Subject: target drones for our hire fleet

Hello,

We hire out aerial targets to armed forces for gunnery training, by the day. We need an unarmed, orange fixed-wing target drone, 150 a year. Hired crews are rough on equipment, so parts that break must be quick to change in a field.

Gunners need a span of 1.8 to 2.4 m. The aircraft must fly level at 30 m/s, stand 5 g pull-outs from dives at 50 m/s, and run for an hour from start to touchdown. Take-off mass must stay under 25 kg, the limit of our operating class. It works outdoors from -15 to 40 °C, in rain.

It carries up to 3 kg of our own equipment: a 110 mm radar reflector with an M6 thread, which looks forward, and a scoring unit of 184 x 82 x 62 mm with four M4 threads on 140 x 56 mm. Our chargers serve two-cell 7.4 V lithium packs.

Our rail launcher pushes with two level 10 mm pins, 300 mm apart, at up to 1 kN each, and lets go at 20 m/s. Pin height adjusts, and at release pins and supports fold down to the rail. The carriage takes a body up to 260 mm wide and holds its belly 200 mm above the rail.

There is no runway. It must come down on open grass at no more than 8 m/s, and do so by itself if command or main power is lost. Two people should rig it in 15 minutes. Taken apart, it travels in cases of 2.0 x 0.9 x 0.6 m inside.

We aim at 12,000 euros each, without our equipment. We understand you have machining, sheet metal, woodworking, plastics and printing under one roof, and outside suppliers for composites, castings, electronics and finishing.

Regards,
Fleet manager

---

**What the rail and the grass ask for**

Two pins at 1 kN give 2 kN at launch. I take the same 2 kN for the recovery shock. My mass budget is 16.2 kg dry, and 2.3 litres of petrol add 1.7 kg, so 17.9 kg at take-off. Parts grow, so I size the wing for 20 kg. On the dry aircraft, 2 kN gives 2,000 / 16.2 = 123 m/s². I use 125 m/s² for everything bolted or strapped inside.

The launcher lets go at 20 m/s. At the 25 kg limit, a wing of 1.28 m² then needs a lift coefficient of 2 x 245 / (1.225 x 400 x 1.28) = 0.78. At 20 kg it needs 0.63. That settles the area, and a span of 2.09 m sits inside the gunners' range.

**No tail, and the engine behind**

A normal tail has to fit the 2 m case. With an arm of about 0.9 m, the tailplane would need about a third of a square metre, on booms that crews would break. I choose a swept, tailless wing with one elevon a side. They move together for pitch and against each other for roll.

The reflector must look forward, so the engine goes to the tail and pushes. The price is balance: three steel discs of 118 x 3 mm, 0.77 kg in all, ride in the nose as dead weight. I estimate the centre of mass 35 mm ahead of the neutral point.

The long nose turns the aircraft away from its heading, so two swept fins hang under the wing roots. Fins on top would hold the heading as well, but these also serve as legs. With a strip under the nose, their heels carry the aircraft on the ground.

Electric drive loses on mass. At 25 kg, a lift-to-drag ratio of 8 and a propeller efficiency of 0.6, level flight takes 245 / 8 x 30 / 0.6 = 1.5 kW. An hour of that is 7.7 kg of cells at 200 Wh/kg. I buy a 40 cm³ petrol twin of 3.5 kW at 8,000 rpm, which leaves power to climb. It gives 3,500 / 838 = 4.2 N m and drives a 19 x 10 inch wooden propeller directly.

Each engine mount is bolted through rubber bushes on a steel sleeve. Its washer and the sleeve's flange are wider than the firewall hole, so the engine stays on if the rubber fails. A scoop in the belly feeds the cylinders. The plastic skin ends in low walls beside them, lined with aluminium baffles, and an aluminium cowl closes the top.

**Coming down**

A belly landing at 25 kg would touch at about 20 m/s and need a long smooth strip. I use a 3 m parachute. At 20 kg and a drag coefficient of 0.8 it sinks at √(2 x 196 / (1.225 x 7.07 x 0.8)) = 7.5 m/s. In the thinner air of a 40 °C day that becomes 7.8 m/s, so the canopy must grow if drops show less drag.

A servo draws an 8 mm pin from a tongue under the lid. A sprung plunger with 18 mm of stroke then lifts the lid's front edge into the wind, with 20 N at the start and 7 N at the end, against 1 N of weight. At 50 m/s suction on the whole lid could add 53 N. With all 73 N on the pin at mid-tongue, its guide bears 88 N at the near end and 15 N at the far end, so friction at 0.3 is 53 N; the servo gives 1.5 / 0.018 = 83 N at its rated torque. The autopilot is set to release the lid when command is lost. A release unit with its own battery and barometer draws the pin if pulses or main power stop.

The riser pulls on a bolt between two aluminium cheeks at x = 600. The cheeks span from the main frame to the bridle frame, and the bolt sits 86 mm along a 110 mm gap. The bridle frame therefore takes 78% of a vertical pull, 1.56 kN, or 780 N at each M6 bolt.

The fins and the nose strip touch first. A nylon M3 screw at the front of each fin shears and lets it swing up about a steel M4 screw, until the belly skid bears. I estimate 140 N at the heel for that, to be tested. With the wing panel off, a broken fin comes off with two screws.

**The wing joint**

At 5 g and 20 kg the lift is 981 N. The outer panels hold 58% of the area, so each carries about 285 N; I take 290 N at y = 600. At the joint, y = 300, that is 87 N m. A 30 x 27 mm carbon tube sees 87,000 x 15 / 13,670 = 95 MPa. Carbon tube with most fibres lengthwise bears over 500 MPa; the order has to name that lay. The tube slides 300 mm into each panel. Two 14 mm pins a side, 250 mm apart, stop the panel from twisting, and one M6 bolt through each holds it on. That makes four bolts to rig the wings.

The launch lugs bolt to the main frame. The pin pushes 116 mm below a lug's top edge and the lower M5 screw lies 70 mm below it. Alone, that screw would see 1,000 x 116 / 70 = 1.66 kN. A rib ahead of each lug leads the push into the skins.

**Elevons**

The hinge moment is 1.2 N m at 35 m/s. The servo arm is 42 mm and the horn 46 mm, so the servo sees at most 0.94 of it: 1.13 N m against 1.5 rated and 2.5 at stall. At stall, with the arm 24° over, the rod carries 2.5 / (0.042 x cos 24°) = 65 N. Its thread core of 2.4 mm buckles at π² x 193,000 x 1.6 / 112² = 243 N. Four pinned hinges carry each elevon. The throttle has an equal pair of 18 mm levers.

**Skins and bones for 150 aircraft**

Six large skins an aircraft make 900 a year. Glass-epoxy would be stiffer for its weight, but each skin takes hours of bench work and holds its mould while it cures. The price aim decides for ABS sheet, vacuum-formed and routed: 1.6 mm on the body and 1.2 mm on the wings. Forming asks for draft, 1.5° on the body, and for a parting on the chord plane. Printed strips lap the body seams inside. The nose cone is too deep to form without thinning its tip, so it is injection-moulded.

Soft skins need a skeleton. Frames, ribs, main spars and floors are laser-cut plywood that slots together and sets itself square. Rails, keel and stringers are sawn spruce; rear spars and elevons are cedar, the elevons hollowed from below. Sills, sockets and servo mounts are printed in PA12, which needs no tools at this volume. Aluminium serves for lugs, wing pins, cheeks, horns, the payload bracket and hot places.

**Fuel, wires and the way in**

The tank lies near the centre of mass and backs onto the main frame, which takes the launch. Two 7.4 V packs feed the elevon and throttle servos through fuses and diodes, so either may fail. The ignition has its own pack. The main loom runs on the left and the fuel hoses on the right; wing leads part at plugs in the joint.

Frames and floors go into the lower shell first, then hoses and loom, then the upper shell. Tank, engine, latch and throttle servos, packs, parachute and payload go in, and come out, by the hatch, the parachute bay, the nose or the tail.

**Check against the request**

- Span 2.09 m: met.
- Cases: met. The body is 1.81 m long, 0.61 m wide and 0.45 m high with fins and exhausts; a wing panel is 0.84 x 0.79 m with its pins.
- Mass: 17.9 kg budgeted, perhaps 20 kg built, against 25 kg. To be weighed.
- Launcher: the body is 236 mm wide, the pitot mast reaches 129 mm to the left of the centre plane, the notches are 12 mm for 10 mm pins, and the fins reach 111 mm below the skid. That leaves only 1 mm beside the mast, which formed skins can use up, so the mast must become shorter and the fit be tried on the carriage; lugs and frame are to be proof-loaded.
- Equipment: both units fit and screw down, the reflector on a forward M6 stud, the scoring unit on four M4 screws at 140 x 56 mm: met. The mounting is to be proof-loaded for 3 kg at 125 m/s².
- Chargers: flight and ignition packs are two-cell, 7.4 V. Met.
- 30 m/s level: the propeller's pitch speed is 0.254 x 133 = 33.9 m/s, a thin margin. The thrust left at 30 m/s has to be worked out, and a coarser propeller chosen if it is below the drag. To be flown, as is the release at 20 m/s.
- 5 g and 50 m/s: the joiner is sound, at 95 MPa against 500; spars and bonds are to be proof-loaded. Above about 40 m/s full elevon throw exceeds the servo's rated torque; at 50 m/s it would ask 1.13 x (50 / 35)² = 2.31 N m. The autopilot is therefore set to cut the throw as speed rises, to 1.5 / 2.31 = 65% at 50 m/s.
- One hour: the packs hold 74 Wh for a 20 W mean draw, met. Fuel at 0.6 kg/kWh gives 2.8 kWh, against 1.5 kWh for an hour level at 25 kg. At full power it lasts 48 minutes, so the climbs and dives of a real sortie have to be added up; to be tested.
- 8 m/s descent and self-release: to be tested, and the opening shock with them. A canopy that opened at once at 30 m/s would pull 0.5 x 1.225 x 900 x 7.07 x 0.8 = 3.1 kN, so it must open slowly enough to stay within my 2 kN. Power can also fail in a dive at 50 m/s, where the same sum gives 8.7 kN: so the canopy has a slider on its lines, which holds its mouth small at first, at the cost of about 40 g and of some height while it opens. No aircraft may fly until drops at that speed with 20 kg have shown that the pull stays within 2 kN.
- -15 to 40 °C and rain: paint keeps water out of the outer wood, and the bare wood inside needs varnish before the skins close over it, all but the faces to be bonded. That varnish, a hatch seal and a coating on the power board aren't in the model yet. ABS shrinks more than wood, so I bond at 30 °C to keep the skins taut below that; at -15 °C they carry about 9 MPa. Above 30 °C they go slack and may ripple; the stiffness left at 40 °C has to be worked out. To be tested.
- Rigging in 15 minutes and quick field repairs: to be tested.
- Price: not costed; that must be done against the 12,000 euros before release. Formed skins, the bought engine and standard servos serve it.

Weak spots that stay open: the yaw margin is small and only estimated; it is to be measured in flight, and the fins enlarged if it falls short. A blade that stops upright reaches 84 mm below the skid and may break on landing, so the engine needs a device that parks it level. There is no airbag, so hard ground will cost fins; whether the fleet can live with that is still to be asked.

design.py (build123d, millimetres) builds the pieces and their assembly, and ends with product, the parts list, where each made piece names the folder of its shop programs. Its other words: bodies: what moves as one, the first standing still; joins: how the copies of a body hold; joints: a tree, each at 0 in the pose drawn; stops: copies that meet at the end of a range; loops: pins that close a linkage; followers: pushed along until they touch; springs: their two ends; cables: drawn only; order: each copy with the way it comes from, and how far; show: about six seconds of the product at work; yearly: how many are made in a year; spec: the ratings, loads, sizes and flows of such a product; drives: what moves each axis; tools: tool points with their payload; balances: it walks, flies, swims or balances. Part 1 of 4:

FILE: design.py
"""Fixed-wing training target: swept wing, two elevons, two ventral fins, twin-cylinder pusher engine, parachute recovery.

x runs forward, y to the left wing, z up from the wing's chord plane. hand is -1 on the right wing and 1 on the left,
side is 1 above the chord plane and -1 below it.
"""
import math
from bisect import bisect
from functools import cache
from itertools import accumulate

from build123d import *


RIGHT, LEFT, UPPER, LOWER = -1, 1, 1, -1
HANDS = (RIGHT, LEFT)
X, Y, Z = Vector(1, 0, 0), Vector(0, 1, 0), Vector(0, 0, 1)
ON_BASE = (Align.CENTER, Align.CENTER, Align.MIN)
HANGING = (Align.CENTER, Align.CENTER, Align.MAX)
CLEAR = {3: 3.4, 4: 4.5, 5: 5.5, 6: 6.6}  # clearance holes, ISO 273 medium
PITCH = {3: 0.5, 4: 0.7, 5: 0.8, 6: 1, 12: 1}
TAPPING_D, TAPPING_PILOT, TAPPING_CLEAR = 2.9, 2.3, 3.2
DRILL_POINT = 0.3  # of the diameter, at 118 degrees

# Body: x, half width, height, depth, fullness of the back and of the belly (2 is an ellipse, 9 nearly square)
BODY = [(-25, 96, 94, 66, 9, 3.2), (150, 106, 103, 102, 9, 3.2), (200, 109, 106, 112, 9, 3.2), (300, 113, 111, 126, 5.5, 3), (600, 118, 117, 126, 2.8, 2.8),
        (850, 118, 115, 126, 2.5, 2.5), (1050, 111, 111, 121, 2.3, 2.3), (1170, 101, 106, 110, 2.2, 2.2), (1350, 74, 77, 79, 2.1, 2.1),
        (1480, 50, 53, 52, 2, 2), (1603, 21, 21, 21, 2, 2)]
TAIL_X, FULLEST_X, BELLY = BODY[0][0], 400, BODY[4][3]
CONE_X, NOSE_R, STATION = 1350, 21.6, 55
SHELL, SKIN = 1.6, 1.2
DRAFT = 1.5
RIM, BOND, SEAM, PLAY = 0.08, 0.1, 0.5, 0.2  # half the bond line between the shells; glue gap; open joint; play in slots
# Strips inside the seams on the chord plane line up the two halves and lap both; adhesive fills the wedge of the trailing edge
STRIP_T, STRIP_LAP, NOSE_STRIP_T, NOSE_STRIP_DEPTH = 1.5, 10, 1, 13
SIDE_STRIPS = {"Rear side strip": (965, 1121), "Front side strip": (1127, 1329)}

# Wing
ROOT_Y, TIP_Y, HALF_SPAN = 300, 1036, 1045
ROOT_LE, ROOT_TE, LE_SWEEP, TE_SWEEP = 828, 43, 33, 7
ROOT_HIGH, TIP_HIGH = {UPPER: 47, LOWER: 40}, {UPPER: 14, LOWER: 13}  # no washout
CREST, WEDGE, WEDGE_ANGLE, TE_RADIUS = 0.28, 122, 4.5, 2
FOIL_STEPS = (0, 0.08, 0.18, 0.3, 0.45, 0.62, 0.8, 1, 1.2, 1.4, 1.6, 1.8, 2)
FAIRING_Y, FAIRING_END, FAIRING_SWELL, FAIRING_R = 170, 85, 34, 24
TIP_SPIGOT, TIP_EDGE = 10, 2.5

# Openings in the upper shell: rear x, front x, half width, corner radius
LID = (238, 486, 70, 22)
HATCH = (626, 1083, 81, 22)
LID_GAP, LID_LEDGE, HATCH_LEDGE, HATCH_SEAM = 1, 8, 20, 0.25
HATCH_TONGUE, HATCH_SWING = (30, 9, 40), 20  # its lap on the hatch, its reach under the shell, its width
RISER_W, RISER_END = 16, 613  # the slot from the parachute bay to the bridle's anchor
SILL_LAP, SILL_T, SILL_GAP, SILL_BOSS = 12, 2, 0.1, (11, 8)
REAR, FRONT = -1, 1
HATCH_SCREWS = [(x, 74 * hand) for x in (778, 926) for hand in HANDS]
FILLER_AT, FILLER_D, FILLER_FLANGE, FILLER_CAP, FITTING_D = (521, -92), 6, (10, 1.5), (6, 9), 12
SWITCH_AT, GROUND_SOCKET_AT = (545, 100), (585, 100)
MASTER_AT, MASTER_BODY, MASTER_DEPTH = (990, 103), (20, 29, 22), SHELL + 1  # low on the left side
PITOT_AT, VENT_AT, MAST_D = (1080, 98), (830, -70), 6  # clear of the ground
DRAINS, DRAIN_D = [(106, 0), (293, 0), (500, 22), (640, 22), (800, 22), (1133, 18)], 5  # one in each bay

# Behind the firewall the upper shell ends in two low walls, 32 from the silencers. An aluminium cowl takes the place of its back,
# aluminium baffles line the walls beside the cylinders, and a heat mat the belly
WALL_TOP, TAIL_FOOT, TAIL_RAKE = 58, 25, 20
COWL_T, COWL_R, COWL_FOOT, COWL_GAP = 0.8, 28, 44, 0.05
ENGINE_BAY = (41, 119, 71, 24)  # the cowl's opening, 5 clear of the silencers
COWL_SCREWS, COWL_SCREW_Z, CLINCH_HOLE = (15, 172), 51, 4.2
BAFFLE_T, BAFFLE_BED, BAFFLE_X, BAFFLE_SKIRT_X, BAFFLE_FOOT = 1, 0.25, (5, 182), (25, 125), 2
SHIELD_X, SHIELD_T = (20, 100), 1
# A scoop in the belly throws about 60 l/s up through the cooling ribs at 35 m/s; the air leaves by the open tail and round the silencers
SCOOP_FLOOR, SCOOP_CHEEK = [(181, -122), (150, -114), (92, -18)], [(120, -18), (181, -84)]
SCOOP_W, SCOOP_T, SCOOP_HOLE_X, SCOOP_FLANGE, SCOOP_EDGE_Y, SCOOP_ACCESS = 160, 1.5, (126, 183), 6.5, 88, 12

# Frames, floors and rails
PLY, THIN_PLY, FIREWALL = 6, 4, 9
FIREWALL_SLOT = 6.5  # the narrowest that the laser cuts in it; each tab lies against its slot's outer side
FIREWALL_X, REAR_FRAME_X, MAIN_FRAME_X, BRIDLE_FRAME_X, MID_FRAME_X, FRONT_FRAME_X = 190, 300, 508, 624, 766, 1122  # rear faces
STUB_RIB_Y = ROOT_Y - SEAM - PLY  # inner face
FRAME_TAB, OPEN_FRAME_TOP = 24, 58
LOOM_HOLE, LOOM_D = (90, 32), 22
HOSE_HOLE, HOSE_D = (-88, -36), 18
FILL_HOLE, SWITCH_HOLE = (-86, -2), (66, 54)
FIREWALL_LOOM, FIREWALL_HOSE, LOOM_GROMMET, HOSE_GROMMET = (80, 32), (-76, 10), (16, 11), (10, 5.5)
RAIL, RAIL_Y, RAIL_Z, WOOD_PILOT = 15, 54.5, -10, 2
KEEL_W, KEEL_H, KEEL_X = 24, 18, (310, 846)
KEEL_Z = -BELLY + SHELL + 0.2
SKID_W, SKID_H, SKID_X = 30, 6, (305, 850)
SKID_SCREWS, SKID_SCREW_D, SKID_SCREW_L, SKID_PILOT, SKID_CLEAR = [350 + 150 * k for k in range(4)], 3.5, 20, 2.4, 3.7
SKID_Z = -BELLY - 0.15
NOSE_SKID_X, NOSE_SKID_W, NOSE_SKID_H = (1040, 1200), 20, 4
BAY_W, BAY_FLOOR_Z = 132, -45
BAY_END, BAY_WALL_X, BAY_WALL_TOP, BAY_TOP, BAY_FRONT_TOP, BAY_EAR_Z, BAY_TAB_Z = 466, 242, 95, 42, 10, 12, -28
TANK_FLOOR_Z, FLOOR_TAB = -98, 60
TRAY_X, TRAY_W, TRAY_SCREWS = (650, 1060), 120, [(x, RAIL_Y * hand) for x in (680, 810, 905) for hand in HANDS]
TRAY_TOP = RAIL_Z + RAIL + THIN_PLY
LUG_Y, LUG_W, LUG_T, LUG_TOP, LUG_FOOT, LUG_BOLT_Z, LUG_NOTCH, LUG_THREAD = 150, 24, 12, 40, -90, 30, 12, 14
LUG_SLOT = (30, 15, 3.5)
THRUST_RIB_X, THRUST_RIB_HOLES = (MAIN_FRAME_X + PLY + LUG_W, 690), [(592, 46), (652, 44)]

# Wing joint and wing structure
JOINER_X, JOINER_D, JOINER_BORE, JOINER_REACH = 488, 30, 27, 300
SLEEVE_D, SLEEVE_BORE = 33, 30.2
WING_PIN_X, WING_BOLT_Y = (335, 585), 216
PIN_D, PIN_FIT, PIN_LEAD, PIN_COLLAR, PIN_COLLAR_T, PIN_TIP = 14, 0.04, 2, 26, 2.5, 12
PIN_NECK, PIN_NECK_L, PIN_FLAT, TUBE_LEAD = 20, 5.5, 7.5, 0.7
PIN_HOLE_AT = ROOT_Y + SEAM + PLY - WING_BOLT_Y
SOCKET_W, SOCKET_POST, BOLT_ACCESS, BOLT_SLEEVE, BOLT_FLANGE = 24, 22, 12, (10, 6.6, 14), (14, 2)
PLUG_X, PLUG_D, PLUG_L = 400, 14, 16
COUPLING_AT, COUPLING = (64, -18), (9, 22, 6)
RIBS = {"Root rib": (ROOT_Y + SEAM + PLY / 2, PLY), "Inner rib": (435, THIN_PLY), "Sleeve rib": (565, PLY),
        "Outer rib": (765, THIN_PLY), "End rib": (927.5, THIN_PLY)}  # middle y, thickness
RIB_HOLES = {"Root rib": [(170, 14), (215, 22), (270, 30), (430, 32), (540, 44), (645, 58), (710, 52), (766, 36)],
             "Inner rib": [(235, 16), (290, 24), (365, 36), (550, 44), (610, 48), (665, 36)],
             "Sleeve rib": [(245, 14), (285, 20), (345, 32), (545, 34), (592, 30)],
             "Outer rib": [(275, 14), (315, 20), (405, 24), (450, 24)], "End rib": [(280, 14), (362, 16)]}  # x, diameter
SPAR_ROOT_X, SPAR_SWEEP = 466, 12.5
SPAR_TAB, SPAR_TAB_Z, CAP_H, CAP_END = 10, 22, 10, 830
SPAR_HOLES = [(345, 38), (395, 36), (480, 32), (522, 30), (610, 26), (660, 24), (710, 22), (815, 16), (870, 16)]  # y, diameter
STRINGER, STRINGERS = 6, {"Front stringer": (0.95, "Outer rib"), "Rear stringer": (1.62, "Sleeve rib")}  # place on the aerofoil, rib at its end
REAR_SPAR_W = 15

# Two swept fins under the wing roots hold the heading. They reach below the propeller, and with the nose skid they are what it stands on.
# Each plugs into a socket beside the stub rib, so that a broken one is changed with two screws
FIN_T, FIN_FRONT, FIN_KNEE_Z, FIN_SWEEP, FIN_RAKE, FIN_TE_SWEEP = 6, 318, -184, 55, 13, 48
FIN_KNEE_R, FIN_HEEL_R, FIN_EDGE_R, FIN_NOSE, FIN_TAIL = 120, 22, 2, (36, 3), (76, 2.6)  # nose and tail: width of the taper, thickness at the edge
FIN_TONGUE_X, FIN_WALL, FIN_POST = (154, 286), 2, 8
# In a landing the nylon screw in front shears, and the fin swings up about the steel one until the belly skid bears
FIN_PIVOT, FIN_SHEAR_AT, FIN_SWING, FIN_SWING_GAP = (170, 0), (270, 0), 28, 2
FIN_SCREWS = [(FIN_PIVOT, 4), (FIN_SHEAR_AT, 3)]  # place, thread
FIN_Y = STUB_RIB_Y - FIN_T / 2
# A pip on a spring arm of the socket clicks into the tongue: it lines up the holes, and holds the fin until its screws are in
PIP_AT, PIP_D, PIP_BARB, PIP_RAMP, PIP_ARM, PIP_SLIT = (sum(FIN_TONGUE_X) / 2, 0), 8, 0.8, 40, (14, 12), 1

# Elevons and their linkage; sizes along and across the hinge line count from the foot of the horn
ELEVON_Y, ELEVON_CHORD, ELEVON_END_GAP = (333, 924), 117, 1.5
ELEVON_DROOP, ELEVON_THROW = 6, 22
ELEVON_PANEL, ELEVON_WALL, ELEVON_WEB, POCKET_X, POCKET_R = 1, 2.5, 5, (-98, -24), 8
POCKET_ROWS = [(-305, -10, 3), (10, 257, 3)]  # each side of the horn: from, to, how many
HINGE_GAP, NOSE_LAND, NOSE_BEVEL = 2.6, 3.5, 6
HINGES, HINGE_D, HINGE_LEG, HINGE_HOLE, HINGE_DEPTH = (-285, -110, 50, 225), 4.8, 15, 4.9, 17
HORN_Y, HORN_EYE, HORN_T, HORN_FOOT, HORN_DEPTH = 660, (0, 46), 3, (-30, -10), -5
HORN_SLOT, HORN_R, HORN_CHIN, HORN_NECK, HORN_THROAT, HORN_THROAT_R = 3.2, 5, 17, 10, 11, 2
SERVO_AT, LONG_ARM, ELEVON_LINK = (112, 5), 42, 112  # the servo gives 0.94 of the hinge moment at most
COVER_AT, COVER_SIZE, COVER_R, COVER_T, COVER_PAD = (92, 5), (100, 120), 8, 1.3, 3
COVER_LAP, COVER_LEDGE, COVER_FRAME_T, COVER_BOSS, COVER_SCREW_IN, ARM_SLOT = 8, 10, 2.5, (8, 7), 7, (38, 6)

# Standard servo: case 40 x 20, holes on 48 x 10, 25-tooth spline of 5.9; z counts from the underside of its flange
SERVO_L, SERVO_W, SERVO_BELOW, SERVO_ABOVE, SERVO_OFFSET, SERVO_FLANGE = 40, 20, 27, 10, -10, (54, 2.5)
SERVO_HOLES = [(SERVO_OFFSET + 24 * a, 5 * b) for a in (-1, 1) for b in (-1, 1)]
SPLINE_D, SPLINE_TEETH, SPLINE_TOP, ARM_Z, ARM_T, SHORT_ARM, SEAT_T = 5.9, 25, 15, 13.5, 3, 18, 8
BALL_D, BALL_W, LINK_L, ROD_D, ROD_START, ROD_THREAD, SHORT_LINK = 7, 7, 20, 3, 11, 14, 70
BALL_Z = ARM_Z + ARM_T + BALL_W / 2

# Engine; its own x counts from the mounting face
ENGINE_X, ENGINE_Z = 130, 25
ENGINE_BOLTS = [(36 * a, 27 * b) for a in (-1, 1) for b in (-1, 1)]  # M5 on 72 x 54
# Each mount is two rubber bushes on a sleeve, bolted through the firewall; its washers can't pass the hole
ISOLATOR_D, ISOLATOR_HOLE, ISOLATOR_BORE, ISOLATOR_T, ISOLATOR_SQUEEZE, ISOLATOR_FLANGE = 20, 14, 9.7, 6.5, 0.9, 1.5
LARGE_WASHER, SPACER_D, SPACER_BORE = (18, 6.4, 1.6), 10, 6.4
STANDOFF_L = FIREWALL_X - ISOLATOR_T - ISOLATOR_FLANGE - ENGINE_X
ENGINE_FLANGE, ENGINE_STUD, STANDOFF_AF, STANDOFF_THREADS = 9, 20, 12, {5: 13, 6: 20}
CYLINDER_X, CYLINDER_END, EXHAUST_Y, PAD_Z, EXHAUST_BOLT = -56, 76, 47, 32, 14
CASE_D, CASE_L, NOSE_L, BARREL_D, COOLING_RIBS = 50, 88, 72, 38, (49, 58)
SILENCER, SILENCER_AHEAD, SILENCER_R, SILENCER_WALL, SILENCER_SEAT = (68, 38, 70), 6, (6, 13), 1.5, 63
STACK_AT, STACK_D, STACK_TOP = (28, -7), 16, 210
CARB_X, CARB_SIZE, CARB_BOLT, CARB_BORE, FILTER_D, FILTER_Z = -45, (40, 28, 38), 15, 14, 44, (105, 152)
GAUZE_D, GAUZE_Z, GAUZE_PLEATS, FILTER_CAGE = (32, 38), (18, 37), 24, 28
INSULATOR_T = 6
THROTTLE_Z, THROTTLE_Y, THROTTLE_SWING = 76, 21, 75
MOUNT_BOLTS, MOUNT_T = [(44 * hand, 76) for hand in HANDS], 5
IGNITION_Z, IGNITION_BOLT, IGNITION_BOX, HALL_X = -56, 38, (60, 40, 22), -148
HUB_X, HUB_D, PROP_HUB, PROP_BORE, PROP_BOLT_R = -190, 44, 20, 10, 14.5
PROP_R, PROP_PITCH, PROP_ANGLE = 241, 254, 25  # 19 x 10 inch
BLADE = [(24, 12), (35, 9), (42, 7.5), (42, 6), (37, 5), (28, 3.5), (14, 2)]  # chord and thickness at even steps from hub to tip
SPINNER_D, SPINNER_L, SPINNER_LAND, SPINNER_TIP, WASHER_T, WASHER_STEP = 50, 67, 14, 14, 5, 2
WASHER_PILOT = HUB_D - 0.1
SPINNER_BORES, SPINNER_SEAT, SPINNER_MOUTH = ((HUB_D, 26), (26, 48)), 52, 9.5

# The parachute lid hooks under its rear sill. When the latch is drawn a plunger lifts its front edge into the wind,
# and it swings off its hooks and flies away, drawing the pilot chute after it
LID_SWING, LID_LIFT, LID_RIB = 70, 150, (3, 10)
HOOK_Y, HOOK_W, HOOK_T, HOOK_REACH, HOOK_ROOT, LANYARD_EYE = 30, 14, 3, 6, 7, (300, 3.5)
TONGUE_X, TONGUE_T, TONGUE_W, TONGUE_END, LID_PAD_T, LID_PAD_X, LID_PAD_Z = 462, 8, 22, 10, 4, (436, 474), 110
LATCH_Z, LATCH_D, LATCH_STROKE, LATCH_TAIL, LATCH_FLAT, LATCH_EYE, LATCH_BOSS, LATCH_BOLT_Y = 64, 8, 12, 18, 14, 13, 14, 24
LATCH_LEAD, LATCH_GAP = 1, 5
LATCH_STOP_X = MAIN_FRAME_X + PLY + MOUNT_T
LATCH_L = LATCH_STOP_X - TONGUE_X
PLUNGER_X, PLUNGER_D, PLUNGER_HEAD, PLUNGER_STROKE, PLUNGER_GUIDE, PLUNGER_TAIL, YOKE_T = 445, 6, (12, 4), 18, 16, 4, 4
CLIP_GROOVE, CLIP_D, CLIP_T = (5, 0.74), 11, 0.7  # DIN 6799, size 5
SPRING_WIRE, SPRING_D, SPRING_COILS, SPRING_FREE, SPRING_L = 1, 10, 18, 58, 30  # about 20 N shut and 7 N out; the lid weighs 1 N there
SPRING_Z = LID_PAD_Z - PLUNGER_HEAD[1] - SPRING_L
PLUNGER_L = SPRING_L + PLUNGER_GUIDE + PLUNGER_STROKE + PLUNGER_TAIL
PACK_X, PACK_W, PACK_H = (248, 435), 120, 128
# The bridle's anchor lies just behind the centre of mass: it hangs 4 to 7 degrees nose down, empty or full, and lands on fins and nose skid
ANCHOR_X, ANCHOR_Z, ANCHOR_GAP, ANCHOR_D = 600, 93, 18, 16
CHEEK_T, CHEEK_R, CHEEK_H, CHEEK_BOLT_Y, CHEEK_END = 4, 4, 32, 30, 40

# Tank, electrics and training payload
# The tank is strapped back against the main frame and is free to swell forward; it slides out between the rails and lifts through the hatch
TANK_SIZE, TANK_STRAPS, STOPPER_D, STRAP_W, STRAP_T = (300, 90, 95), (660, 740), 34, 20, 1.5
TANK_X, TANK_R, TANK_BELT_Z, TANK_WAY = MAIN_FRAME_X + PLY + TANK_SIZE[0] / 2, 14, -75, 2 * RAIL_Y - RAIL
TANK_Z = TANK_FLOOR_Z + THIN_PLY + TANK_SIZE[2] / 2
BARB_D, HOSE_OUTSIDE, CLIP_W = 4, 5, 4
BATTERY, IGNITION_BATTERY = (138, 46, 24), (100, 34, 18)
BATTERY_X = TRAY_X[1] - BATTERY[0] / 2
BATTERY_STRAPS, PACK_END = (BATTERY_X - 30, BATTERY_X + 30), BATTERY_X - BATTERY[0] / 2
BOARD_X, BOARD, BOARD_T, BOARD_HOLES, SPACER_L = 858, (80, 84), 1.6, [(35 * a, 37 * b) for a in (-1, 1) for b in (-1, 1)], 12
BOARD_R, BOARD_HOLE_D = 3, 3.2
BOARD_PLUGS = {"J1": (33, 11.5), "J2": (33, -3), "J10": (33, -17.5), "J7": (-34, -8.75), "J8": (-20.2, -30.5), "J9": (-8, -30.5),
               **{f"J{3 + k}": (-24 + 13.5 * k, 35) for k in range(4)}}  # pin 1 of each
AUTOPILOT_X, AUTOPILOT, DAMPER_T = 762, (76, 44, 16), 4
AUTOPILOT_SOCKETS = [(30, 0, 5, 22), (-30, -12, 4, 10), (-30, 12, 4, 10), (14, -16, 8, 4), (14, 16, 8, 4)]
RECEIVER_AT, RECEIVER, RECEIVER_SOCKETS = (684, -20), (38, 38, 12), [(14, 0, 4, 10)]
RADIO_AT, RADIO, RADIO_SOCKETS = (684, 20), (54, 28, 11), [(21, 0, 4, 10), (-21, -7, 5, 5), (-21, 7, 5, 5)]
RELEASE_AT, RELEASE, RELEASE_SOCKETS = (762, 38), (60, 24, 14), [(24, 0, 4, 10), (-24, 0, 4, 10)]
AIRSPEED_Z = -8
ANTENNA, ANTENNA_Y = (100, 10, 1.5), (102, -84)
COLLAR_X, COLLAR_WALL, COLLAR_WEB, COLLAR_FIT, CONE_SCREWS = (1330, 1372), 8, 8, 0.1, (1361, 49)
BRACKET_T, BRACKET_R, BRACKET_Z, BRACKET_W, BRACKET_EARS, BRACKET_TOP, BRACKET_TAIL = 3, 4, -35, 84, (114, -16), 24, 60
BRACKET_X = COLLAR_X[0] + COLLAR_WEB
BRACKET_ENDS = (FRONT_FRAME_X - 4 - BRACKET_X, FRONT_FRAME_X + PLY + 6 - BRACKET_X)
BRACKET_SCREWS = [(50 * hand, z) for hand in HANDS for z in (-8, 16)]
SCORER_X, SCORER, SCORER_SCREWS = 1234, (184, 82, 62), [(70 * a, 28 * b) for a in (-1, 1) for b in (-1, 1)]
SCORER_SOCKETS = [(-78, 0, 8, 16)]
LENS_D, LENS_BOSS, LENS_STUD, LENS_STUD_L = 110, 7, 6, 20
# The neutral point lies near x = 571; with these discs the centre of mass stays about 5% of the mean chord ahead of it, full or empty
DISC_D, DISC_T, DISCS = 118, 3, 3


def tan(angle):
    return math.tan(math.radians(angle))


def polar(radius, angle):
    return Vector(radius * math.cos(math.radians(angle)), radius * math.sin(math.radians(angle)))


def across(x):
    """The plane of a frame: its x is the aircraft's y, its y is up."""
    return Plane.YZ.offset(x)


def along(y):
    """The plane of a rib: its x is forward, its y is up."""
    return Plane.XZ.offset(-y)


def facing(point, way, x_dir=None):
    return (Plane(origin=point, x_dir=x_dir, z_dir=way) if x_dir else Plane(origin=point, z_dir=way)).location


def rectangle(x, y, length, width, radius=0):
    with BuildSketch() as sketch:
        with Locations((x, y)):
            RectangleRounded(length, width, radius) if radius else Rectangle(length, width)
    return sketch.sketch


def handed(part, hand):
    """A piece of the left wing as it is, or its mirror image for the right wing."""
    return part if hand == LEFT else mirror(part, Plane.XZ)


# ---------------------------------------------------------------- lines of the body

def body_row(x):
    """Half width, height, depth and fullness at x, on curves that never overshoot the rows; a ball ends the nose."""
    last_x, last_r = BODY[-1][:2]
    if x > last_x:
        radius = math.sqrt(max(NOSE_R ** 2 - (x - last_x + math.sqrt(NOSE_R ** 2 - last_r ** 2)) ** 2, 1))
        return [radius, radius, radius, 2, 2]
    k = min(max(bisect([row[0] for row in BODY], x) - 1, 0), len(BODY) - 2)
    rates = [[(v - u) / (b[0] - a[0]) for u, v in zip(a[1:], b[1:])] for a, b in zip(BODY, BODY[1:])]
    slopes = [rates[0], *([2 * p * q / (p + q) if p * q > 0 else 0 for p, q in zip(a, b)] for a, b in zip(rates, rates[1:])), rates[-1]]
    h = BODY[k + 1][0] - BODY[k][0]
    t = (x - BODY[k][0]) / h
    return [(1 + 2 * t) * (1 - t) ** 2 * a + t * (1 - t) ** 2 * h * p + t * t * (3 - 2 * t) * b + t * t * (t - 1) * h * q
            for a, b, p, q in zip(BODY[k][1:], BODY[k + 1][1:], slopes[k], slopes[k + 1])]


def arch(x, side, inset=0.0, rim=0.0, count=16):
    """The outline across the back or the belly at x, inset under the skin."""
    (w, up, down, back, belly), ahead = body_row(x), body_row(x + 1)
    h, rise, n = (up, ahead[1] - up, back) if side == UPPER else (down, ahead[2] - down, belly)
    fine, lean = [], tan(DRAFT) * min((BODY[-1][0] - min(x, BODY[-1][0])) / 200, 1)
    for k in range(401):
        c, s = math.cos(k * math.pi / 400), math.sin(k * math.pi / 400) ** (2 / n) if 0 < k < 400 else 0
        fine.append(complex((w - lean * h * s) * math.copysign(abs(c) ** (2 / n), c), h * s))
    run = [0, *accumulate(abs(b - a) for a, b in zip(fine, fine[1:]))]
    edge = w - inset * math.hypot(1, ahead[0] - w)
    points = [Vector(edge, side * rim)]
    for k in range(1, count):
        i = bisect(run, s := run[-1] * k / count) - 1
        way = (fine[i + 1] - fine[i]) / (run[i + 1] - run[i])
        p = fine[i] + way * (s - run[i]) + 1j * way * inset * math.hypot(1, (ahead[0] - w) * way.imag ** 2 + rise * way.real ** 2)
        points.append(Vector(p.real, side * p.imag))
    ends = [Vector(-lean, way * side).normalized() * (run[-1] / count) for way in (1, -1)]
    return Edge.make_spline([*points, Vector(-edge, side * rim)], ends, parameters=list(range(count + 1)), scale=False)


def oval(x, inset=0.0):
    return Face(Wire([arch(x, UPPER, inset), arch(x, LOWER, inset)]))


def half_face(curves, side, past):
    """The face between half an outline and its chord, or a line that lies past the chord."""
    a, b = curves[0] @ 0, curves[-1] @ 1
    corners = [b, b - Vector(0, side * past), a - Vector(0, side * past), a] if past else [b, a]
    return Face(Wire([*curves, *(Edge.make_line(p, q) for p, q in zip(corners, corners[1:]))]))


def steps(start, end, count):
    return [start + (end - start) * k / count for k in range(count + 1)]


@cache
def hull(side, inset=0.0, over=0, past=0):
    """Half the body as a solid; it runs on by over at both ends, and by past beyond the parting."""
    with BuildPart() as part:
        loft([across(x) * half_face([arch(x, side, inset, RIM)], side, past) for x in steps(TAIL_X - STATION, CONE_X + STATION, 27)])
        split(bisect_by=across(TAIL_X - over), keep=Keep.TOP)
        split(bisect_by=across(CONE_X + over), keep=Keep.BOTTOM)
    return part.part


def seat(solid, x, y, side=UPPER):
    """The place on a skin over (x, y), with z square to the skin and outward."""
    point, normal = max(solid.find_intersection_points(Axis((x, y, 0), Z)), key=lambda hit: side * hit[0].Z)
    return facing(point, normal, X - normal * normal.X)


# ---------------------------------------------------------------- lines of the wing

def leading(y):
    return ROOT_LE - (y - ROOT_Y) * tan(LE_SWEEP)


def trailing(y):
    return ROOT_TE + (y - ROOT_Y) * tan(TE_SWEEP)


def hinge_line(y, ahead=0.0):
    return trailing(y) + (ELEVON_CHORD + ahead) / math.cos(math.radians(TE_SWEEP))


def spar_line(y):
    return SPAR_ROOT_X - (y - ROOT_Y) * tan(SPAR_SWEEP)


def wedge_high(distance):
    """Half the thickness of the straight rear part, so far ahead of the trailing edge."""
    return TE_RADIUS + (distance - TE_RADIUS) * tan(WEDGE_ANGLE)


def foil_line(y, side, t):
    """A point (x, height) of the aerofoil, from the leading edge (t = 0) over the crest (1) to the wedge (2)."""
    high = ROOT_HIGH[side] + (TIP_HIGH[side] - ROOT_HIGH[side]) * (y - ROOT_Y) / (TIP_Y - ROOT_Y)
    nose = CREST * (leading(y) - trailing(y))
    if t <= 1:
        return Vector(leading(y) - nose * t * t, high * (1.5 * t - 0.5 * t ** 3))
    u, run = t - 1, leading(y) - nose - trailing(y) - WEDGE
    return Vector(leading(y) - nose - run * u,
                  high + (wedge_high(WEDGE) - high) * u * u * (3 - 2 * u) - run * tan(WEDGE_ANGLE) * u * u * (u - 1))


def foil_point(y, side, t, inset=0.0, swell=0.0, flare=0.0):
    """The same, inset under the skin; at the root fairing it swells, by flare more for each mm inward."""
    point = foil_line(y, side, t)
    way = (foil_line(y, side, min(t + 0.001, 2)) - foil_line(y, side, max(t - 0.001, 0))).normalized()
    out = Vector(way.Y, -way.X) if t else X
    slope = flare - (foil_line(y + 1, side, t) - point).dot(out)
    return point + out * (swell - inset * math.hypot(1, slope))


def foil_height(x, y, side, inset):
    low, high = 0, 2
    for _ in range(24):
        t = (low + high) / 2
        low, high = (t, high) if foil_point(y, side, t, inset).X > x else (low, t)
    return foil_point(y, side, t, inset).Y


def foil(y, side, inset=0.0, swell=0.0, flare=0.0, rim=0.0):
    """The upper or lower outline at y: curved front, straight wedge, round trailing edge."""
    points = [foil_point(y, side, t, inset, swell, flare) for t in FOIL_STEPS]
    points = [Vector(points[0].X, side * rim), *(Vector(p.X, side * p.Y) for p in points[1:])]
    run = foil_line(y, side, 1).X - foil_line(y, side, 2).X
    ends = [Vector(0, points[1].Y / FOIL_STEPS[1]), Vector(-run, -side * run * tan(WEDGE_ANGLE))]
    radius = max(TE_RADIUS + swell - inset * math.hypot(1, flare), 0.3)
    centre = Vector(trailing(y) + TE_RADIUS, 0)
    tail = [centre + polar(radius, side * angle) for angle in (90 + WEDGE_ANGLE, 135, 180 - math.degrees(math.asin(rim / radius)))]
    return [Edge.make_spline(points, ends, parameters=list(FOIL_STEPS), scale=False),
            Edge.make_line(points[-1], tail[0]), Edge.make_three_point_arc(*tail)]


def fairing(y):
    """How far the wing root has swollen at y, and how much more for each mm inward."""
    reach = FAIRING_Y - FAIRING_END
    u = max(FAIRING_Y - y, 0) / reach
    return FAIRING_SWELL * u ** 3, 3 * FAIRING_SWELL * u * u / reach


def foil_face(y, inset, rear_x):
    """The whole section inside the skins, cut off square at rear_x."""
    curves = []
    for side in (UPPER, LOWER):
        front, wedge, _ = foil(y, side, inset, *fairing(y))
        curves += [front, Edge.make_line(wedge @ 0, wedge @ 0.85)]
    face = Face(Wire([*curves, Edge.make_line(curves[1] @ 1, curves[3] @ 1)]))
    return face.split(across(rear_x)) if rear_x > (curves[1] @ 1).X else face


@cache
def panel(hand, side, inset=0.0, over=0, past=0):
    """Half an outer wing as a solid."""
    with BuildPart() as part:
        loft([along(hand * y) * half_face(foil(y, side, inset, rim=RIM), side, past) for y in (ROOT_Y + SEAM - over, TIP_Y + over)], ruled=True)
    return part.part


def stub(hand, side, inset, over):
    """Half a wing root as a solid; it flares into the body."""
    faces = [along(hand * y) * half_face(foil(y, side, inset, *fairing(y), RIM), side, 0) for y in steps(FAIRING_END, ROOT_Y + 25, 16)]
    with BuildPart() as part:
        loft(faces)
        split(bisect_by=Plane((0, hand * (ROOT_Y + over), 0), z_dir=Y * hand), keep=Keep.BOTTOM)
    return part.part


@cache
def centre_body(side, inset=0.0, over=0, past=0):
    with BuildPart() as part:
        add(hull(side, inset, over))
        for hand in HANDS:
            add(stub(hand, side, inset, over))
        fillet([edge for edge in part.edges() if FAIRING_END < abs((edge @ 0.5).Y) < FAIRING_Y and side * (edge @ 0.5).Z > 1], FAIRING_R + inset)
        if past:
            extrude(part.faces().filter_by(Plane.XY).sort_by(SortBy.AREA)[-1], amount=past, dir=-Z * side)
    return part.part


def station(hand):
    """On the hinge line at the horn: x square to the hinge and forward, y along it."""
    return Location((hinge_line(HORN_Y), hand * HORN_Y, 0), (0, 0, -hand * TE_SWEEP))


# ---------------------------------------------------------------- shells, hatch, lid and nose

def opening(sizes, grow=0.0):
    """The plan of an opening in the back, grown all round."""
    rear, front, half, radius = sizes
    return rectangle((rear + front) / 2, 0, front - rear + 2 * grow, 2 * (half + grow), max(radius + grow, 8))


def riser_slot(grow=0.0):
    start = LID_PAD_X[0] + RISER_W
    return Pos((start + RISER_END) / 2, 0) * SlotOverall(RISER_END - start + 2 * grow, RISER_W + 2 * grow, mode=Mode.PRIVATE)


def upper_openings():
    with BuildSketch() as parachute_bay:
        add([opening(LID, LID_GAP), riser_slot()])
    return [parachute_bay.sketch, opening(HATCH, HATCH_SEAM)]


def scoop_hole():
    rear, front = SCOOP_HOLE_X
    return rectangle((rear + front) / 2, 0, front - rear, SCOOP_W + 2 * SEAM, 3.5)


def lower_openings():
    fin_slot = SlotCenterToCenter(FIN_TONGUE_X[1] - FIN_TONGUE_X[0], FIN_T + 2 * SEAM, mode=Mode.PRIVATE)
    return [scoop_hole(), *(rectangle(MAIN_FRAME_X + PLY + LUG_W / 2, hand * LUG_Y, *LUG_SLOT) for hand in HANDS),
            *(Pos(sum(FIN_TONGUE_X) / 2, hand * FIN_Y) * fin_slot for hand in HANDS)]


def shell_holes(side):
    """Place and diameter of the holes that are drilled in a shell."""
    if side == UPPER:
        bolts = [(Pos(seat(centre_body(UPPER), x, hand * WING_BOLT_Y).position), BOLT_ACCESS) for x in WING_PIN_X for hand in HANDS]
        fittings = [(place, diameter + PLAY) for place, diameter in zip(FITTINGS, (FILLER_D, FITTING_D, FITTING_D))]
        return bolts + fittings + [(place, CLEAR[3]) for place in cowl_seats()]
    screws = [(facing((x, 0, -BELLY), -Z), SKID_CLEAR) for x in SKID_SCREWS]
    drains = [(seat(hull(LOWER), *at, LOWER), DRAIN_D) for at in DRAINS]
    return screws + drains + [(PITOT, MAST_D + PLAY), (VENT, MAST_D + PLAY), (MASTER, FITTING_D + PLAY)]


def shell(side, cuts):
    holes = shell_holes(side)
    outside, room = centre_body(side), centre_body(side, SHELL, 2, 1)
    with BuildPart() as part:
        add(outside)
        add(room, mode=Mode.SUBTRACT)
        for cut in cuts:
            extrude(cut, amount=side * 2 * BELLY, mode=Mode.SUBTRACT)
        for place, diameter in holes:
            with Locations(place):
                Cylinder(diameter / 2, 12, mode=Mode.SUBTRACT)
    return part.part


def tail_edge(z):
    return TAIL_X + (z - TAIL_FOOT) * tan(TAIL_RAKE)


def make_upper_shell():
    blank = shell(UPPER, upper_openings())
    with BuildPart() as part:
        add(blank)
        with BuildSketch(along(0)):
            Polygon((tail_edge(0), 0), (tail_edge(WALL_TOP), WALL_TOP), (FIREWALL_X, WALL_TOP), (FIREWALL_X, BELLY), (tail_edge(0), BELLY), align=None)
        extrude(amount=BELLY, both=True, mode=Mode.SUBTRACT)
    return part.part


def make_lower_shell():
    return shell(LOWER, lower_openings())


def cowl_wall(hand):
    """The plane of the body's side behind the firewall: x forward from the tail, z outward."""
    rear, front = (Vector(x, hand * body_row(x)[0], 0) for x in (TAIL_X, FIREWALL_X))
    return Plane(rear, x_dir=front - rear, z_dir=Vector(0, -hand * tan(DRAFT), 1).cross(front - rear) * hand)


def cowl_roof():
    rear, front = (Vector(x, 0, body_row(x)[1]) for x in (TAIL_X, FIREWALL_X))
    return Plane(rear, x_dir=front - rear, z_dir=(front - rear).cross(Y))


def cowl_edges():
    """The planes of its rear, front and lower edges, each facing the cowl."""
    return [Plane((TAIL_X, 0, TAIL_FOOT), z_dir=X.rotate(Axis.Y, TAIL_RAKE)), Plane((FIREWALL_X - SEAM, 0, 0), z_dir=-X), Plane.XY.offset(COWL_FOOT)]


def cowl_seats(hands=HANDS):
    return [cowl_wall(hand).location * Pos(x - TAIL_X, -hand * COWL_SCREW_Z) for hand in hands for x in COWL_SCREWS]


def cowl_form(inset):
    with BuildPart() as part:
        Box(4 * FIREWALL_X, 2 * ROOT_Y, 2 * BELLY, align=ON_BASE)
        for plane in (cowl_roof(), *(cowl_wall(hand).offset(COWL_GAP + COWL_T) for hand in HANDS)):
            split(bisect_by=plane.offset(-inset), keep=Keep.BOTTOM)
        fillet(part.faces().sort_by(Axis.Z)[-1].edges().sort_by(SortBy.LENGTH)[-2:], COWL_R - inset)
    return part.part


def make_engine_cowl():
    """One sheet with two rolled shoulders; it laps the shell's walls, and lifts off over the stacks."""
    outside, room, window_plan = cowl_form(0), cowl_form(COWL_T), opening(ENGINE_BAY)
    with BuildPart() as part:
        add(outside)
        add(room, mode=Mode.SUBTRACT)
        for plane in cowl_edges():
            split(bisect_by=plane)
        with BuildSketch(cowl_roof()):
            add(Pos(-TAIL_X, 0) * window_plan)
        extrude(amount=2 * COWL_T, both=True, mode=Mode.SUBTRACT)
        with Locations(*cowl_seats()):
            Cylinder(CLEAR[3] / 2 + PLAY, 8, mode=Mode.SUBTRACT)
    return part.part


def make_cylinder_baffle():
    """x runs forward, y up; it carries the clinch nuts of the cowl's screws."""
    with BuildPart() as part:
        with BuildSketch() as sketch:
            for (rear, front), foot in ((BAFFLE_X, COWL_FOOT), (BAFFLE_SKIRT_X, BAFFLE_FOOT)):
                with Locations((rear, foot)):
                    Rectangle(front - rear, WALL_TOP + 4 - foot, align=Align.MIN)
            fillet(sketch.vertices(), 4)
            with Locations(*((x, COWL_SCREW_Z) for x in COWL_SCREWS)):
                Circle(CLINCH_HOLE / 2, mode=Mode.SUBTRACT)
        extrude(amount=BAFFLE_T / 2, both=True)
    return part.part


def hatch_seats():
    return [seat(hull(UPPER), *at) for at in HATCH_SCREWS]


def roof_patch(inset, thickness, outline, side=UPPER):
    """A piece of the back's curve, or of the belly's."""
    outside, room = hull(side, inset), hull(side, inset + thickness, 2, 1)
    with BuildPart() as part:
        extrude(outline, amount=2 * BELLY, dir=Z * side)
        add(outside, mode=Mode.INTERSECT)
        add(room, mode=Mode.SUBTRACT)
    return part.part


def feather_edge(rear, front, y, side=UPPER):
    """What is taken off a patch outboard of y, to leave its edge square to the skin."""
    outboard = across(0) * rectangle(math.copysign(SILL_LAP, side * y), 0, 2 * SILL_LAP, 2 * SILL_LAP).face()
    sections = [seat(hull(side), x, y, side) * outboard for x in steps(rear, front, 6)]
    with BuildPart() as part:
        loft(sections)
    return part.part


def make_hatch():
    patch, seats = roof_patch(0.0, SHELL, opening(HATCH)), hatch_seats()
    with BuildPart() as part:
        add(patch)
        with Locations(*seats):
            Cylinder(CLEAR[4] / 2, 12, mode=Mode.SUBTRACT)
    return part.part


def make_hatch_tongue():
    """Bonded under the hatch; it reaches under the shell, so that the wind can't lift the front edge."""
    lap, reach, width = HATCH_TONGUE
    return roof_patch(SHELL + PLAY, SILL_T, rectangle(HATCH[1] + (reach - lap) / 2, 0, lap + reach, width, 8))


def hatch_sill(hand, end):
    """A quarter of the ledge that the hatch lies on, with a boss for an M4 insert; its outer edge is square to the skin."""
    rear, front, half, _ = HATCH
    middle = (rear + front) / 2
    feather = feather_edge(rear - 2 * SILL_LAP, front + 2 * SILL_LAP, hand * (half + SILL_LAP - 1))
    with BuildSketch() as plan:
        add(board_between(rear - SILL_LAP, front + SILL_LAP, 2 * (half + SILL_LAP)))
        add(opening(HATCH, -HATCH_LEDGE), mode=Mode.SUBTRACT)
        add(board_between(middle, CONE_X, HATCH_TONGUE[2] + 2 * SEAM), mode=Mode.SUBTRACT)
        add(rectangle(middle + end * (ROOT_Y + PLAY), hand * (ROOT_Y + PLAY), 2 * ROOT_Y, 2 * ROOT_Y), mode=Mode.INTERSECT)
    patch = roof_patch(SHELL + SILL_GAP, SILL_T, plan.sketch)
    seats = [place for place in hatch_seats() if hand * place.position.Y > 0 < end * (place.position.X - middle)]
    with BuildPart() as part:
        add(patch)
        add(feather, mode=Mode.SUBTRACT)
        with Locations(*raised(seats, -SHELL - SILL_T / 2)):
            Cylinder(SILL_BOSS[0] / 2, SILL_BOSS[1], align=HANGING)
            Cylinder(2.5, 3 * SILL_BOSS[1], mode=Mode.SUBTRACT)
    return part.part


def make_right_rear_sill():
    return hatch_sill(RIGHT, REAR)


def make_left_rear_sill():
    return hatch_sill(LEFT, REAR)


def make_right_front_sill():
    return hatch_sill(RIGHT, FRONT)


def make_left_front_sill():
    return hatch_sill(LEFT, FRONT)


def make_parachute_lid():
    """Two ribs stiffen it; each ends in a hook that reaches under the rear sill, and the left one has the lanyard's eye."""
    (width, depth), rear, front = LID_RIB, LID[0], LID[1] - LID_LEDGE - 4
    ribs = [roof_patch(SHELL / 2, depth, rectangle((rear + HOOK_ROOT + front) / 2 - 1, hand * HOOK_Y, front - rear - HOOK_ROOT + 2, width)) for hand in HANDS]
    under_sill = SHELL + SILL_GAP + SILL_T + 2 * PLAY
    posts = [roof_patch(SHELL / 2, under_sill, rectangle(rear + HOOK_ROOT / 2 + SEAM, hand * HOOK_Y, HOOK_ROOT, HOOK_W)) for hand in HANDS]
    toes = [roof_patch(under_sill, HOOK_T, rectangle(rear + (HOOK_ROOT - HOOK_REACH) / 2 + SEAM, hand * HOOK_Y, HOOK_ROOT + HOOK_REACH, HOOK_W)) for hand in HANDS]
    cover = roof_patch(0.0, SHELL, opening(LID))
    with BuildPart() as part:
        add([cover, *ribs, *posts, *toes])
        with Locations(facing(lanyard_eye(), Y)):
            Cylinder(LANYARD_EYE[1] / 2, 2 * width, mode=Mode.SUBTRACT)
    return part.part


def lanyard_eye():
    return seat(hull(UPPER), LANYARD_EYE[0], HOOK_Y).position - Z * (SHELL / 2 + LID_RIB[1] / 2 + 1)


def make_lid_sill():
    """Notched for the lid's hooks, and open in front for the riser."""
    notches = [rectangle(LID[0] + LID_LEDGE - LID_GAP, hand * HOOK_Y, 2 * LID_LEDGE, HOOK_W + 2 * LID_GAP) for hand in HANDS]
    return roof_patch(SHELL + SILL_GAP, SILL_T, drilled(opening(LID, SILL_LAP), [], [opening(LID, -LID_LEDGE), riser_slot(), *notches]))


def side_strip(name):
    """Lies inside the left seam; turned over, it serves the right one."""
    rear, front = SIDE_STRIPS[name]
    outside, room = hull(UPPER, SHELL + BOND, 0, 1), hull(UPPER, SHELL + BOND + STRIP_T, 2, 2)
    with BuildPart() as part:
        with Locations((rear, 0, 0)):
            Box(front - rear, BELLY, STRIP_LAP, align=Align.MIN)
        add(outside, mode=Mode.INTERSECT)
        add(room, mode=Mode.SUBTRACT)
        mirror(about=Plane.XY)
    return part.part


def make_rear_side_strip():
    return side_strip("Rear side strip")


def make_front_side_strip():
    return side_strip("Front side strip")


def make_cooling_scoop():
    """A ramp between two cheeks, with a flange that is bonded inside the belly; a driver reaches the ignition screws through the ramp."""
    (lip, knee, top), rise = (Vector(point) for point in SCOOP_FLOOR), Vector(SCOOP_T, SCOOP_T)
    rear, front = (x + end * SCOOP_FLANGE for x, end in zip(SCOOP_HOLE_X, (REAR, FRONT)))
    flange = roof_patch(SHELL + BOND, SCOOP_T, board_between(rear, front, 2 * SCOOP_EDGE_Y), LOWER)
    feathers = [feather_edge(rear - SILL_LAP, front + SILL_LAP, hand * SCOOP_EDGE_Y, LOWER) for hand in HANDS]
    with BuildPart() as part:
        add(flange)
        add(feathers, mode=Mode.SUBTRACT)
        with BuildSketch(along(0)):
            Polygon(*SCOOP_FLOOR[::-1], *SCOOP_CHEEK[::-1], align=None)
        extrude(amount=SCOOP_W / 2, both=True)
        with BuildSketch(along(0)):
            Polygon(top + rise, knee + rise, lip + rise, (FIREWALL_X, lip.Y + SCOOP_T), (FIREWALL_X, top.Y + SCOOP_T), align=None)
            add(rectangle(FIREWALL_X + 10, lip.Y + 20, 2 * (FIREWALL_X + 10 - SCOOP_HOLE_X[1]), 30), mode=Mode.SUBTRACT)
        extrude(amount=SCOOP_W / 2 - SCOOP_T, both=True, mode=Mode.SUBTRACT)
        with Locations(*(facing((top.X, hand * IGNITION_BOLT, IGNITION_Z), X) for hand in HANDS)):
            Cylinder(SCOOP_ACCESS / 2, knee.X - top.X, align=ON_BASE, mode=Mode.SUBTRACT)
    return part.part


@cache
def nose(inset=0.0, over=0):
    """The nose as a solid, inset under the skin; it runs aft by over."""
    last_x, last_r = BODY[-1][:2]
    centre = last_x - math.sqrt(NOSE_R ** 2 - last_r ** 2)
    first = math.degrees(math.asin((last_x - centre) / (NOSE_R - inset)))
    with BuildPart() as part:
        loft([across(x) * oval(x, inset) for x in steps(CONE_X + SEAM - over, last_x, 8)])
        ball = [(centre + polar(NOSE_R - inset, a).Y, polar(1, a).X / polar(1, first).X) for a in steps(first, 86, 7)]
        loft([across(x) * scale(oval(last_x, inset), share, mode=Mode.PRIVATE).face() for x, share in ball])
    return part.part


@cache
def cone_seats():
    return [seat(nose(), CONE_SCREWS[0], hand * CONE_SCREWS[1], side) for hand in HANDS for side in (UPPER, LOWER)]


def make_nose_cone():
    seats, outside, room = cone_seats(), nose(), nose(SHELL, 2)
    with BuildPart() as part:
        add(outside)
        add(room, mode=Mode.SUBTRACT)
        with Locations(*seats):
            Cylinder(CLEAR[3] / 2, 8, mode=Mode.SUBTRACT)
    return part.part


def make_nose_collar():
    """Bonded into the shells; the nose cone seats on its front half, the payload bracket on its web."""
    seats = cone_seats()
    with BuildPart() as part:
        loft([across(x) * oval(x, SHELL + COLLAR_FIT) for x in steps(*COLLAR_X, 3)])
        loft([across(x) * oval(x, COLLAR_WALL) for x in steps(BRACKET_X, COLLAR_X[1] + 1, 2)], mode=Mode.SUBTRACT)
        with BuildSketch(across(COLLAR_X[0])):
            with Locations((0, BRACKET_Z + SCORER[2] / 2)):
                RectangleRounded(BRACKET_W + 3, SCORER[2] + 10, 2)
            with Locations((0, 52), (0, -54)):
                SlotOverall(40, 16)
            with Locations(*BRACKET_SCREWS):
                Circle(2.5)  # M4 inserts
        extrude(amount=COLLAR_WEB, mode=Mode.SUBTRACT)
        with Locations(*seats):
            Cylinder(2, 20, mode=Mode.SUBTRACT)  # M3 inserts
    return part.part


# ---------------------------------------------------------------- frames, floors and rails

def frame_blank(x, thickness, arms=False):
    """The body's inner outline at a frame; with arms it runs on through the wing roots and ends in tabs."""
    narrow = x if x < FULLEST_X else x + thickness
    with BuildSketch() as sketch:
        add(oval(narrow, SHELL + BOND))
        if arms:
            start = body_row(x)[0] - 25
            with BuildLine():
                top, bottom = ([(y, side * min(foil_height(at, y, side, SHELL + BOND) for at in (x, x + thickness)))
                                for y in steps(start, STUB_RIB_Y, 3)] for side in (UPPER, LOWER))
                Polyline(*top, *bottom[::-1], close=True)
            arm = make_face()
            add(mirror(arm, Plane.YZ, mode=Mode.PRIVATE))
            Rectangle(2 * (STUB_RIB_Y + PLY), FRAME_TAB)
    return sketch.sketch


def both_hands(*holes):
    return [(hand * y, z, diameter) for y, z, diameter in holes for hand in HANDS]


def window(y, bottom, width, height):
    """A slot with its play, for a tab, rail or batten whose underside lies at bottom."""
    return rectangle(y, bottom + height / 2, width + PLAY, height + PLAY)


def plate(sketch, thickness):
    with BuildPart() as part:
        extrude(sketch, amount=thickness, dir=Z)
    return part.part


def drilled(face, holes, cuts=()):
    """A flat outline less its round holes (x, y, diameter) and its other cut-outs."""
    with BuildSketch() as sketch:
        add(face)
        for *at, diameter in holes:
            with Locations(tuple(at)):
                Circle(diameter / 2, mode=Mode.SUBTRACT)
        for cut in cuts:
            add(cut, mode=Mode.SUBTRACT)
    return sketch.sketch


def make_firewall():
    """The tabs of the bay's floor and sides set it square and tie it to the frames; a fillet of thickened epoxy fills the wedge at its edge."""
    holes = [*((y, ENGINE_Z + z, ISOLATOR_HOLE) for y, z in ENGINE_BOLTS), *((*at, CLEAR[4]) for at in MOUNT_BOLTS),
             *both_hands((IGNITION_BOLT, IGNITION_Z, WOOD_PILOT)), (*FIREWALL_LOOM, LOOM_GROMMET[0]), (*FIREWALL_HOSE, HOSE_GROMMET[0])]
    slots = [window(0, BAY_FLOOR_Z, FLOOR_TAB, FIREWALL_SLOT),
             *(window(hand * (BAY_W - FIREWALL_SLOT) / 2, BAY_TAB_Z, FIREWALL_SLOT, 2 * FRAME_TAB) for hand in HANDS)]
    return plate(drilled(frame_blank(FIREWALL_X, FIREWALL), holes, slots), FIREWALL)

def make_rear_frame():
    holes = [*both_hands((*LOOM_HOLE, 16), (42, -84, 50), (140, 2, 30), (195, 2, 28), (250, 2, 24)), (*HOSE_HOLE, HOSE_D)]
    cuts = [window(0, BAY_FLOOR_Z + PLAY / 2, BAY_W, 2 * BELLY), window(0, OPEN_FRAME_TOP, 2 * BELLY, BELLY)]
    return plate(drilled(frame_blank(REAR_FRAME_X, PLY, arms=True), holes, cuts), PLY)


def rail_windows():
    return [window(hand * RAIL_Y, RAIL_Z, RAIL, RAIL) for hand in HANDS]


def keel_window():
    return window(0, KEEL_Z - PLY, KEEL_W, KEEL_H + PLY)


def floor_windows():
    return [window(0, TANK_FLOOR_Z, FLOOR_TAB, THIN_PLY), keel_window()]


def tank_way(top):
    return window(0, TANK_FLOOR_Z, TANK_WAY, top - TANK_FLOOR_Z)


def make_main_frame():
    """The riser lies in the notch at its top; the tank's belt goes round the web between its two low windows."""
    holes = [*both_hands((*LOOM_HOLE, LOOM_D), (200, 2, 48), (258, 2, 40), (LATCH_BOLT_Y, LATCH_Z, CLEAR[4]), (CHEEK_BOLT_Y, ANCHOR_Z, CLEAR[6]),
                         (LUG_Y, LUG_BOLT_Z, CLEAR[5]), (LUG_Y, -LUG_BOLT_Z, CLEAR[5])),
             (*HOSE_HOLE, HOSE_D), (0, LATCH_Z, LATCH_BOSS + 2 * PLAY), (0, TANK_Z, 50)]
    belt = [rectangle(hand * (TANK_SIZE[1] / 2 + 14), TANK_BELT_Z + 3, 28, STRAP_W + 14, 3) for hand in HANDS]
    cuts = [*rail_windows(), *floor_windows(), *belt, rectangle(0, ANCHOR_Z + 12, ANCHOR_GAP, 40, 5)]
    return plate(drilled(frame_blank(MAIN_FRAME_X, PLY, arms=True), holes, cuts), PLY)


def make_bridle_frame():
    """A ring round tank and latch servo that leads the bridle's pull into the skin; its top lies under the hatch sill."""
    with BuildSketch() as under_sill:
        add(rectangle(0, BELLY, 2 * (HATCH[2] + SILL_LAP), 2 * BELLY))
        add(oval(BRIDLE_FRAME_X + PLY, SHELL + SILL_GAP + SILL_T + BOND), mode=Mode.SUBTRACT)
    top = LATCH_Z + 12
    holes = [*both_hands((*LOOM_HOLE, LOOM_D), (CHEEK_BOLT_Y, ANCHOR_Z, CLEAR[6]), (*FILL_HOLE, 24), (*SWITCH_HOLE, HOSE_D), (*HOSE_HOLE, HOSE_D), (68, -68, 26))]
    cuts = [under_sill.sketch, tank_way(0), rectangle(0, top / 2 - 10, TANK_WAY, top + 20, 8), *rail_windows(), keel_window()]
    return plate(drilled(frame_blank(BRIDLE_FRAME_X, PLY), holes, cuts), PLY)


def make_mid_frame():
    holes = both_hands((68, -68, 26), (*HOSE_HOLE, HOSE_D))
    cuts = [window(0, RAIL_Z + PLAY / 2, 2 * LOOM_HOLE[0], 2 * BELLY), window(0, OPEN_FRAME_TOP + 20, 2 * BELLY, 2 * BELLY), tank_way(0), keel_window()]
    return plate(drilled(frame_blank(MID_FRAME_X, PLY), holes, cuts), PLY)


def make_front_frame():
    holes = [(0, 56, 66), *both_hands((30, -72, 40), (62, 38, 30))]
    cuts = [*rail_windows(), window(0, BRACKET_Z - PLAY, BRACKET_TAIL + 2 * PLAY, BRACKET_T + 2 * PLAY)]
    return plate(drilled(frame_blank(FRONT_FRAME_X, THIN_PLY), holes, cuts), THIN_PLY)


def joint_holes():
    """What passes the wing joint: sleeve and plug."""
    return [(JOINER_X, 0, SLEEVE_D + PLAY), (PLUG_X, 0, PLUG_D + PLAY)]


def make_stub_rib():
    holes = [*joint_holes(), *((x, 0, PIN_D + PLAY) for x in WING_PIN_X), *((*at, CLEAR[size]) for at, size in FIN_SCREWS),
             *((x, 2, d) for x, d in ((440, 40), (540, 36), (645, 58), (710, 52), (766, 36)))]
    cuts = [window(REAR_FRAME_X + PLY / 2, -FRAME_TAB / 2, PLY, FRAME_TAB), window(MAIN_FRAME_X, -FRAME_TAB / 2, 2 * PLY, FRAME_TAB)]
    return plate(drilled(foil_face(STUB_RIB_Y + PLY, SHELL + BOND, 0), holes, cuts), PLY)


def board_between(rear, front, width):
    return rectangle((rear + front) / 2, 0, front - rear, width)


def make_bay_floor():
    with BuildSketch() as sketch:
        add(board_between(FIREWALL_X + FIREWALL, MAIN_FRAME_X, BAY_W))
        add(board_between(FIREWALL_X, MAIN_FRAME_X, FLOOR_TAB))
    holes = [(x, 30 * hand, 42) for x in (273, 345, 405, 470) for hand in HANDS]
    return plate(drilled(sketch.sketch, holes), THIN_PLY)


def make_bay_side():
    """With the bay wall it keeps the parachute under its opening; its tab goes through the firewall."""
    rear, floor, tab_top = FIREWALL_X + FIREWALL, BAY_FLOOR_Z + THIN_PLY, BAY_TAB_Z + 2 * FRAME_TAB
    outline = Polygon((rear, floor), (BAY_END, floor), (BAY_END, BAY_FRONT_TOP), (REAR_FRAME_X + PLY, BAY_TOP), (rear, BAY_TOP), (rear, tab_top),
                      (FIREWALL_X, tab_top), (FIREWALL_X, BAY_TAB_Z), (rear, BAY_TAB_Z), align=None, mode=Mode.PRIVATE)
    holes = [(273, 0, 36), (340, -4, 44), (390, -9, 36), (435, -13, 30)]
    return plate(drilled(outline, holes, [window(BAY_WALL_X + THIN_PLY / 2, BAY_EAR_Z + PLAY / 2, THIN_PLY, BELLY)]), THIN_PLY)


def make_bay_wall():
    """It stands flush with the rear sill, so that the pack can't lodge under it; the firewall's screws and nuts are reached through its holes."""
    with BuildSketch() as sketch:
        with Locations((0, BAY_WALL_TOP)):
            Rectangle(BAY_W - 2 * THIN_PLY - PLAY, BAY_WALL_TOP - BAY_FLOOR_Z - THIN_PLY - BOND, align=(Align.CENTER, Align.MAX))
            Rectangle(BAY_W, BAY_WALL_TOP - BAY_EAR_Z, align=(Align.CENTER, Align.MAX))
    holes = [*((y, ENGINE_Z + z, 24) for y, z in ENGINE_BOLTS), *((*at, 14) for at in MOUNT_BOLTS)]
    return plate(drilled(sketch.sketch, holes), THIN_PLY)


def make_thrust_rib():
    """Stands ahead of a launch lug and leads its 1 kN into both skins."""
    rear, front = THRUST_RIB_X
    outline = foil_face(LUG_Y + PLY / 2, SHELL + BOND, rear).split(across(front), Keep.BOTTOM)
    return plate(drilled(outline, [(x, 2, diameter) for x, diameter in THRUST_RIB_HOLES]), PLY)


def make_tank_floor():
    with BuildSketch() as sketch:
        add(board_between(MAIN_FRAME_X + PLY, TANK_X + TANK_SIZE[0] / 2, TANK_SIZE[1] + 2 * STRAP_T))
        add(board_between(MAIN_FRAME_X, TANK_X, FLOOR_TAB))
        with Locations((TANK_X, 0)):
            with GridLocations(72, 0, 4, 1):
                Circle(28, mode=Mode.SUBTRACT)
    return plate(sketch.sketch, THIN_PLY)


def make_equipment_tray():
    holes = [*((*at, TAPPING_CLEAR + 0.3) for at in TRAY_SCREWS), *((BOARD_X + x, y, CLEAR[3]) for x, y in BOARD_HOLES),
             (BOARD_X, 0, 64), *((BATTERY_X + 42 * k, 26 * hand, 30) for k in (-1, 0, 1) for hand in HANDS)]
    outline = rectangle(sum(TRAY_X) / 2, 0, TRAY_X[1] - TRAY_X[0], TRAY_W, 6)
    return plate(drilled(outline, holes, [rectangle(PACK_END - 2, 0, 4, STRAP_W + 2, 1)]), THIN_PLY)


def make_tray_rail():
    with BuildPart() as part:
        extrude(board_between(MAIN_FRAME_X, FRONT_FRAME_X + THIN_PLY, RAIL), amount=RAIL)
        with Locations(*{(x, 0, RAIL) for x, _ in TRAY_SCREWS}):
            Cylinder(WOOD_PILOT / 2, RAIL, align=HANGING, mode=Mode.SUBTRACT)
    return part.part
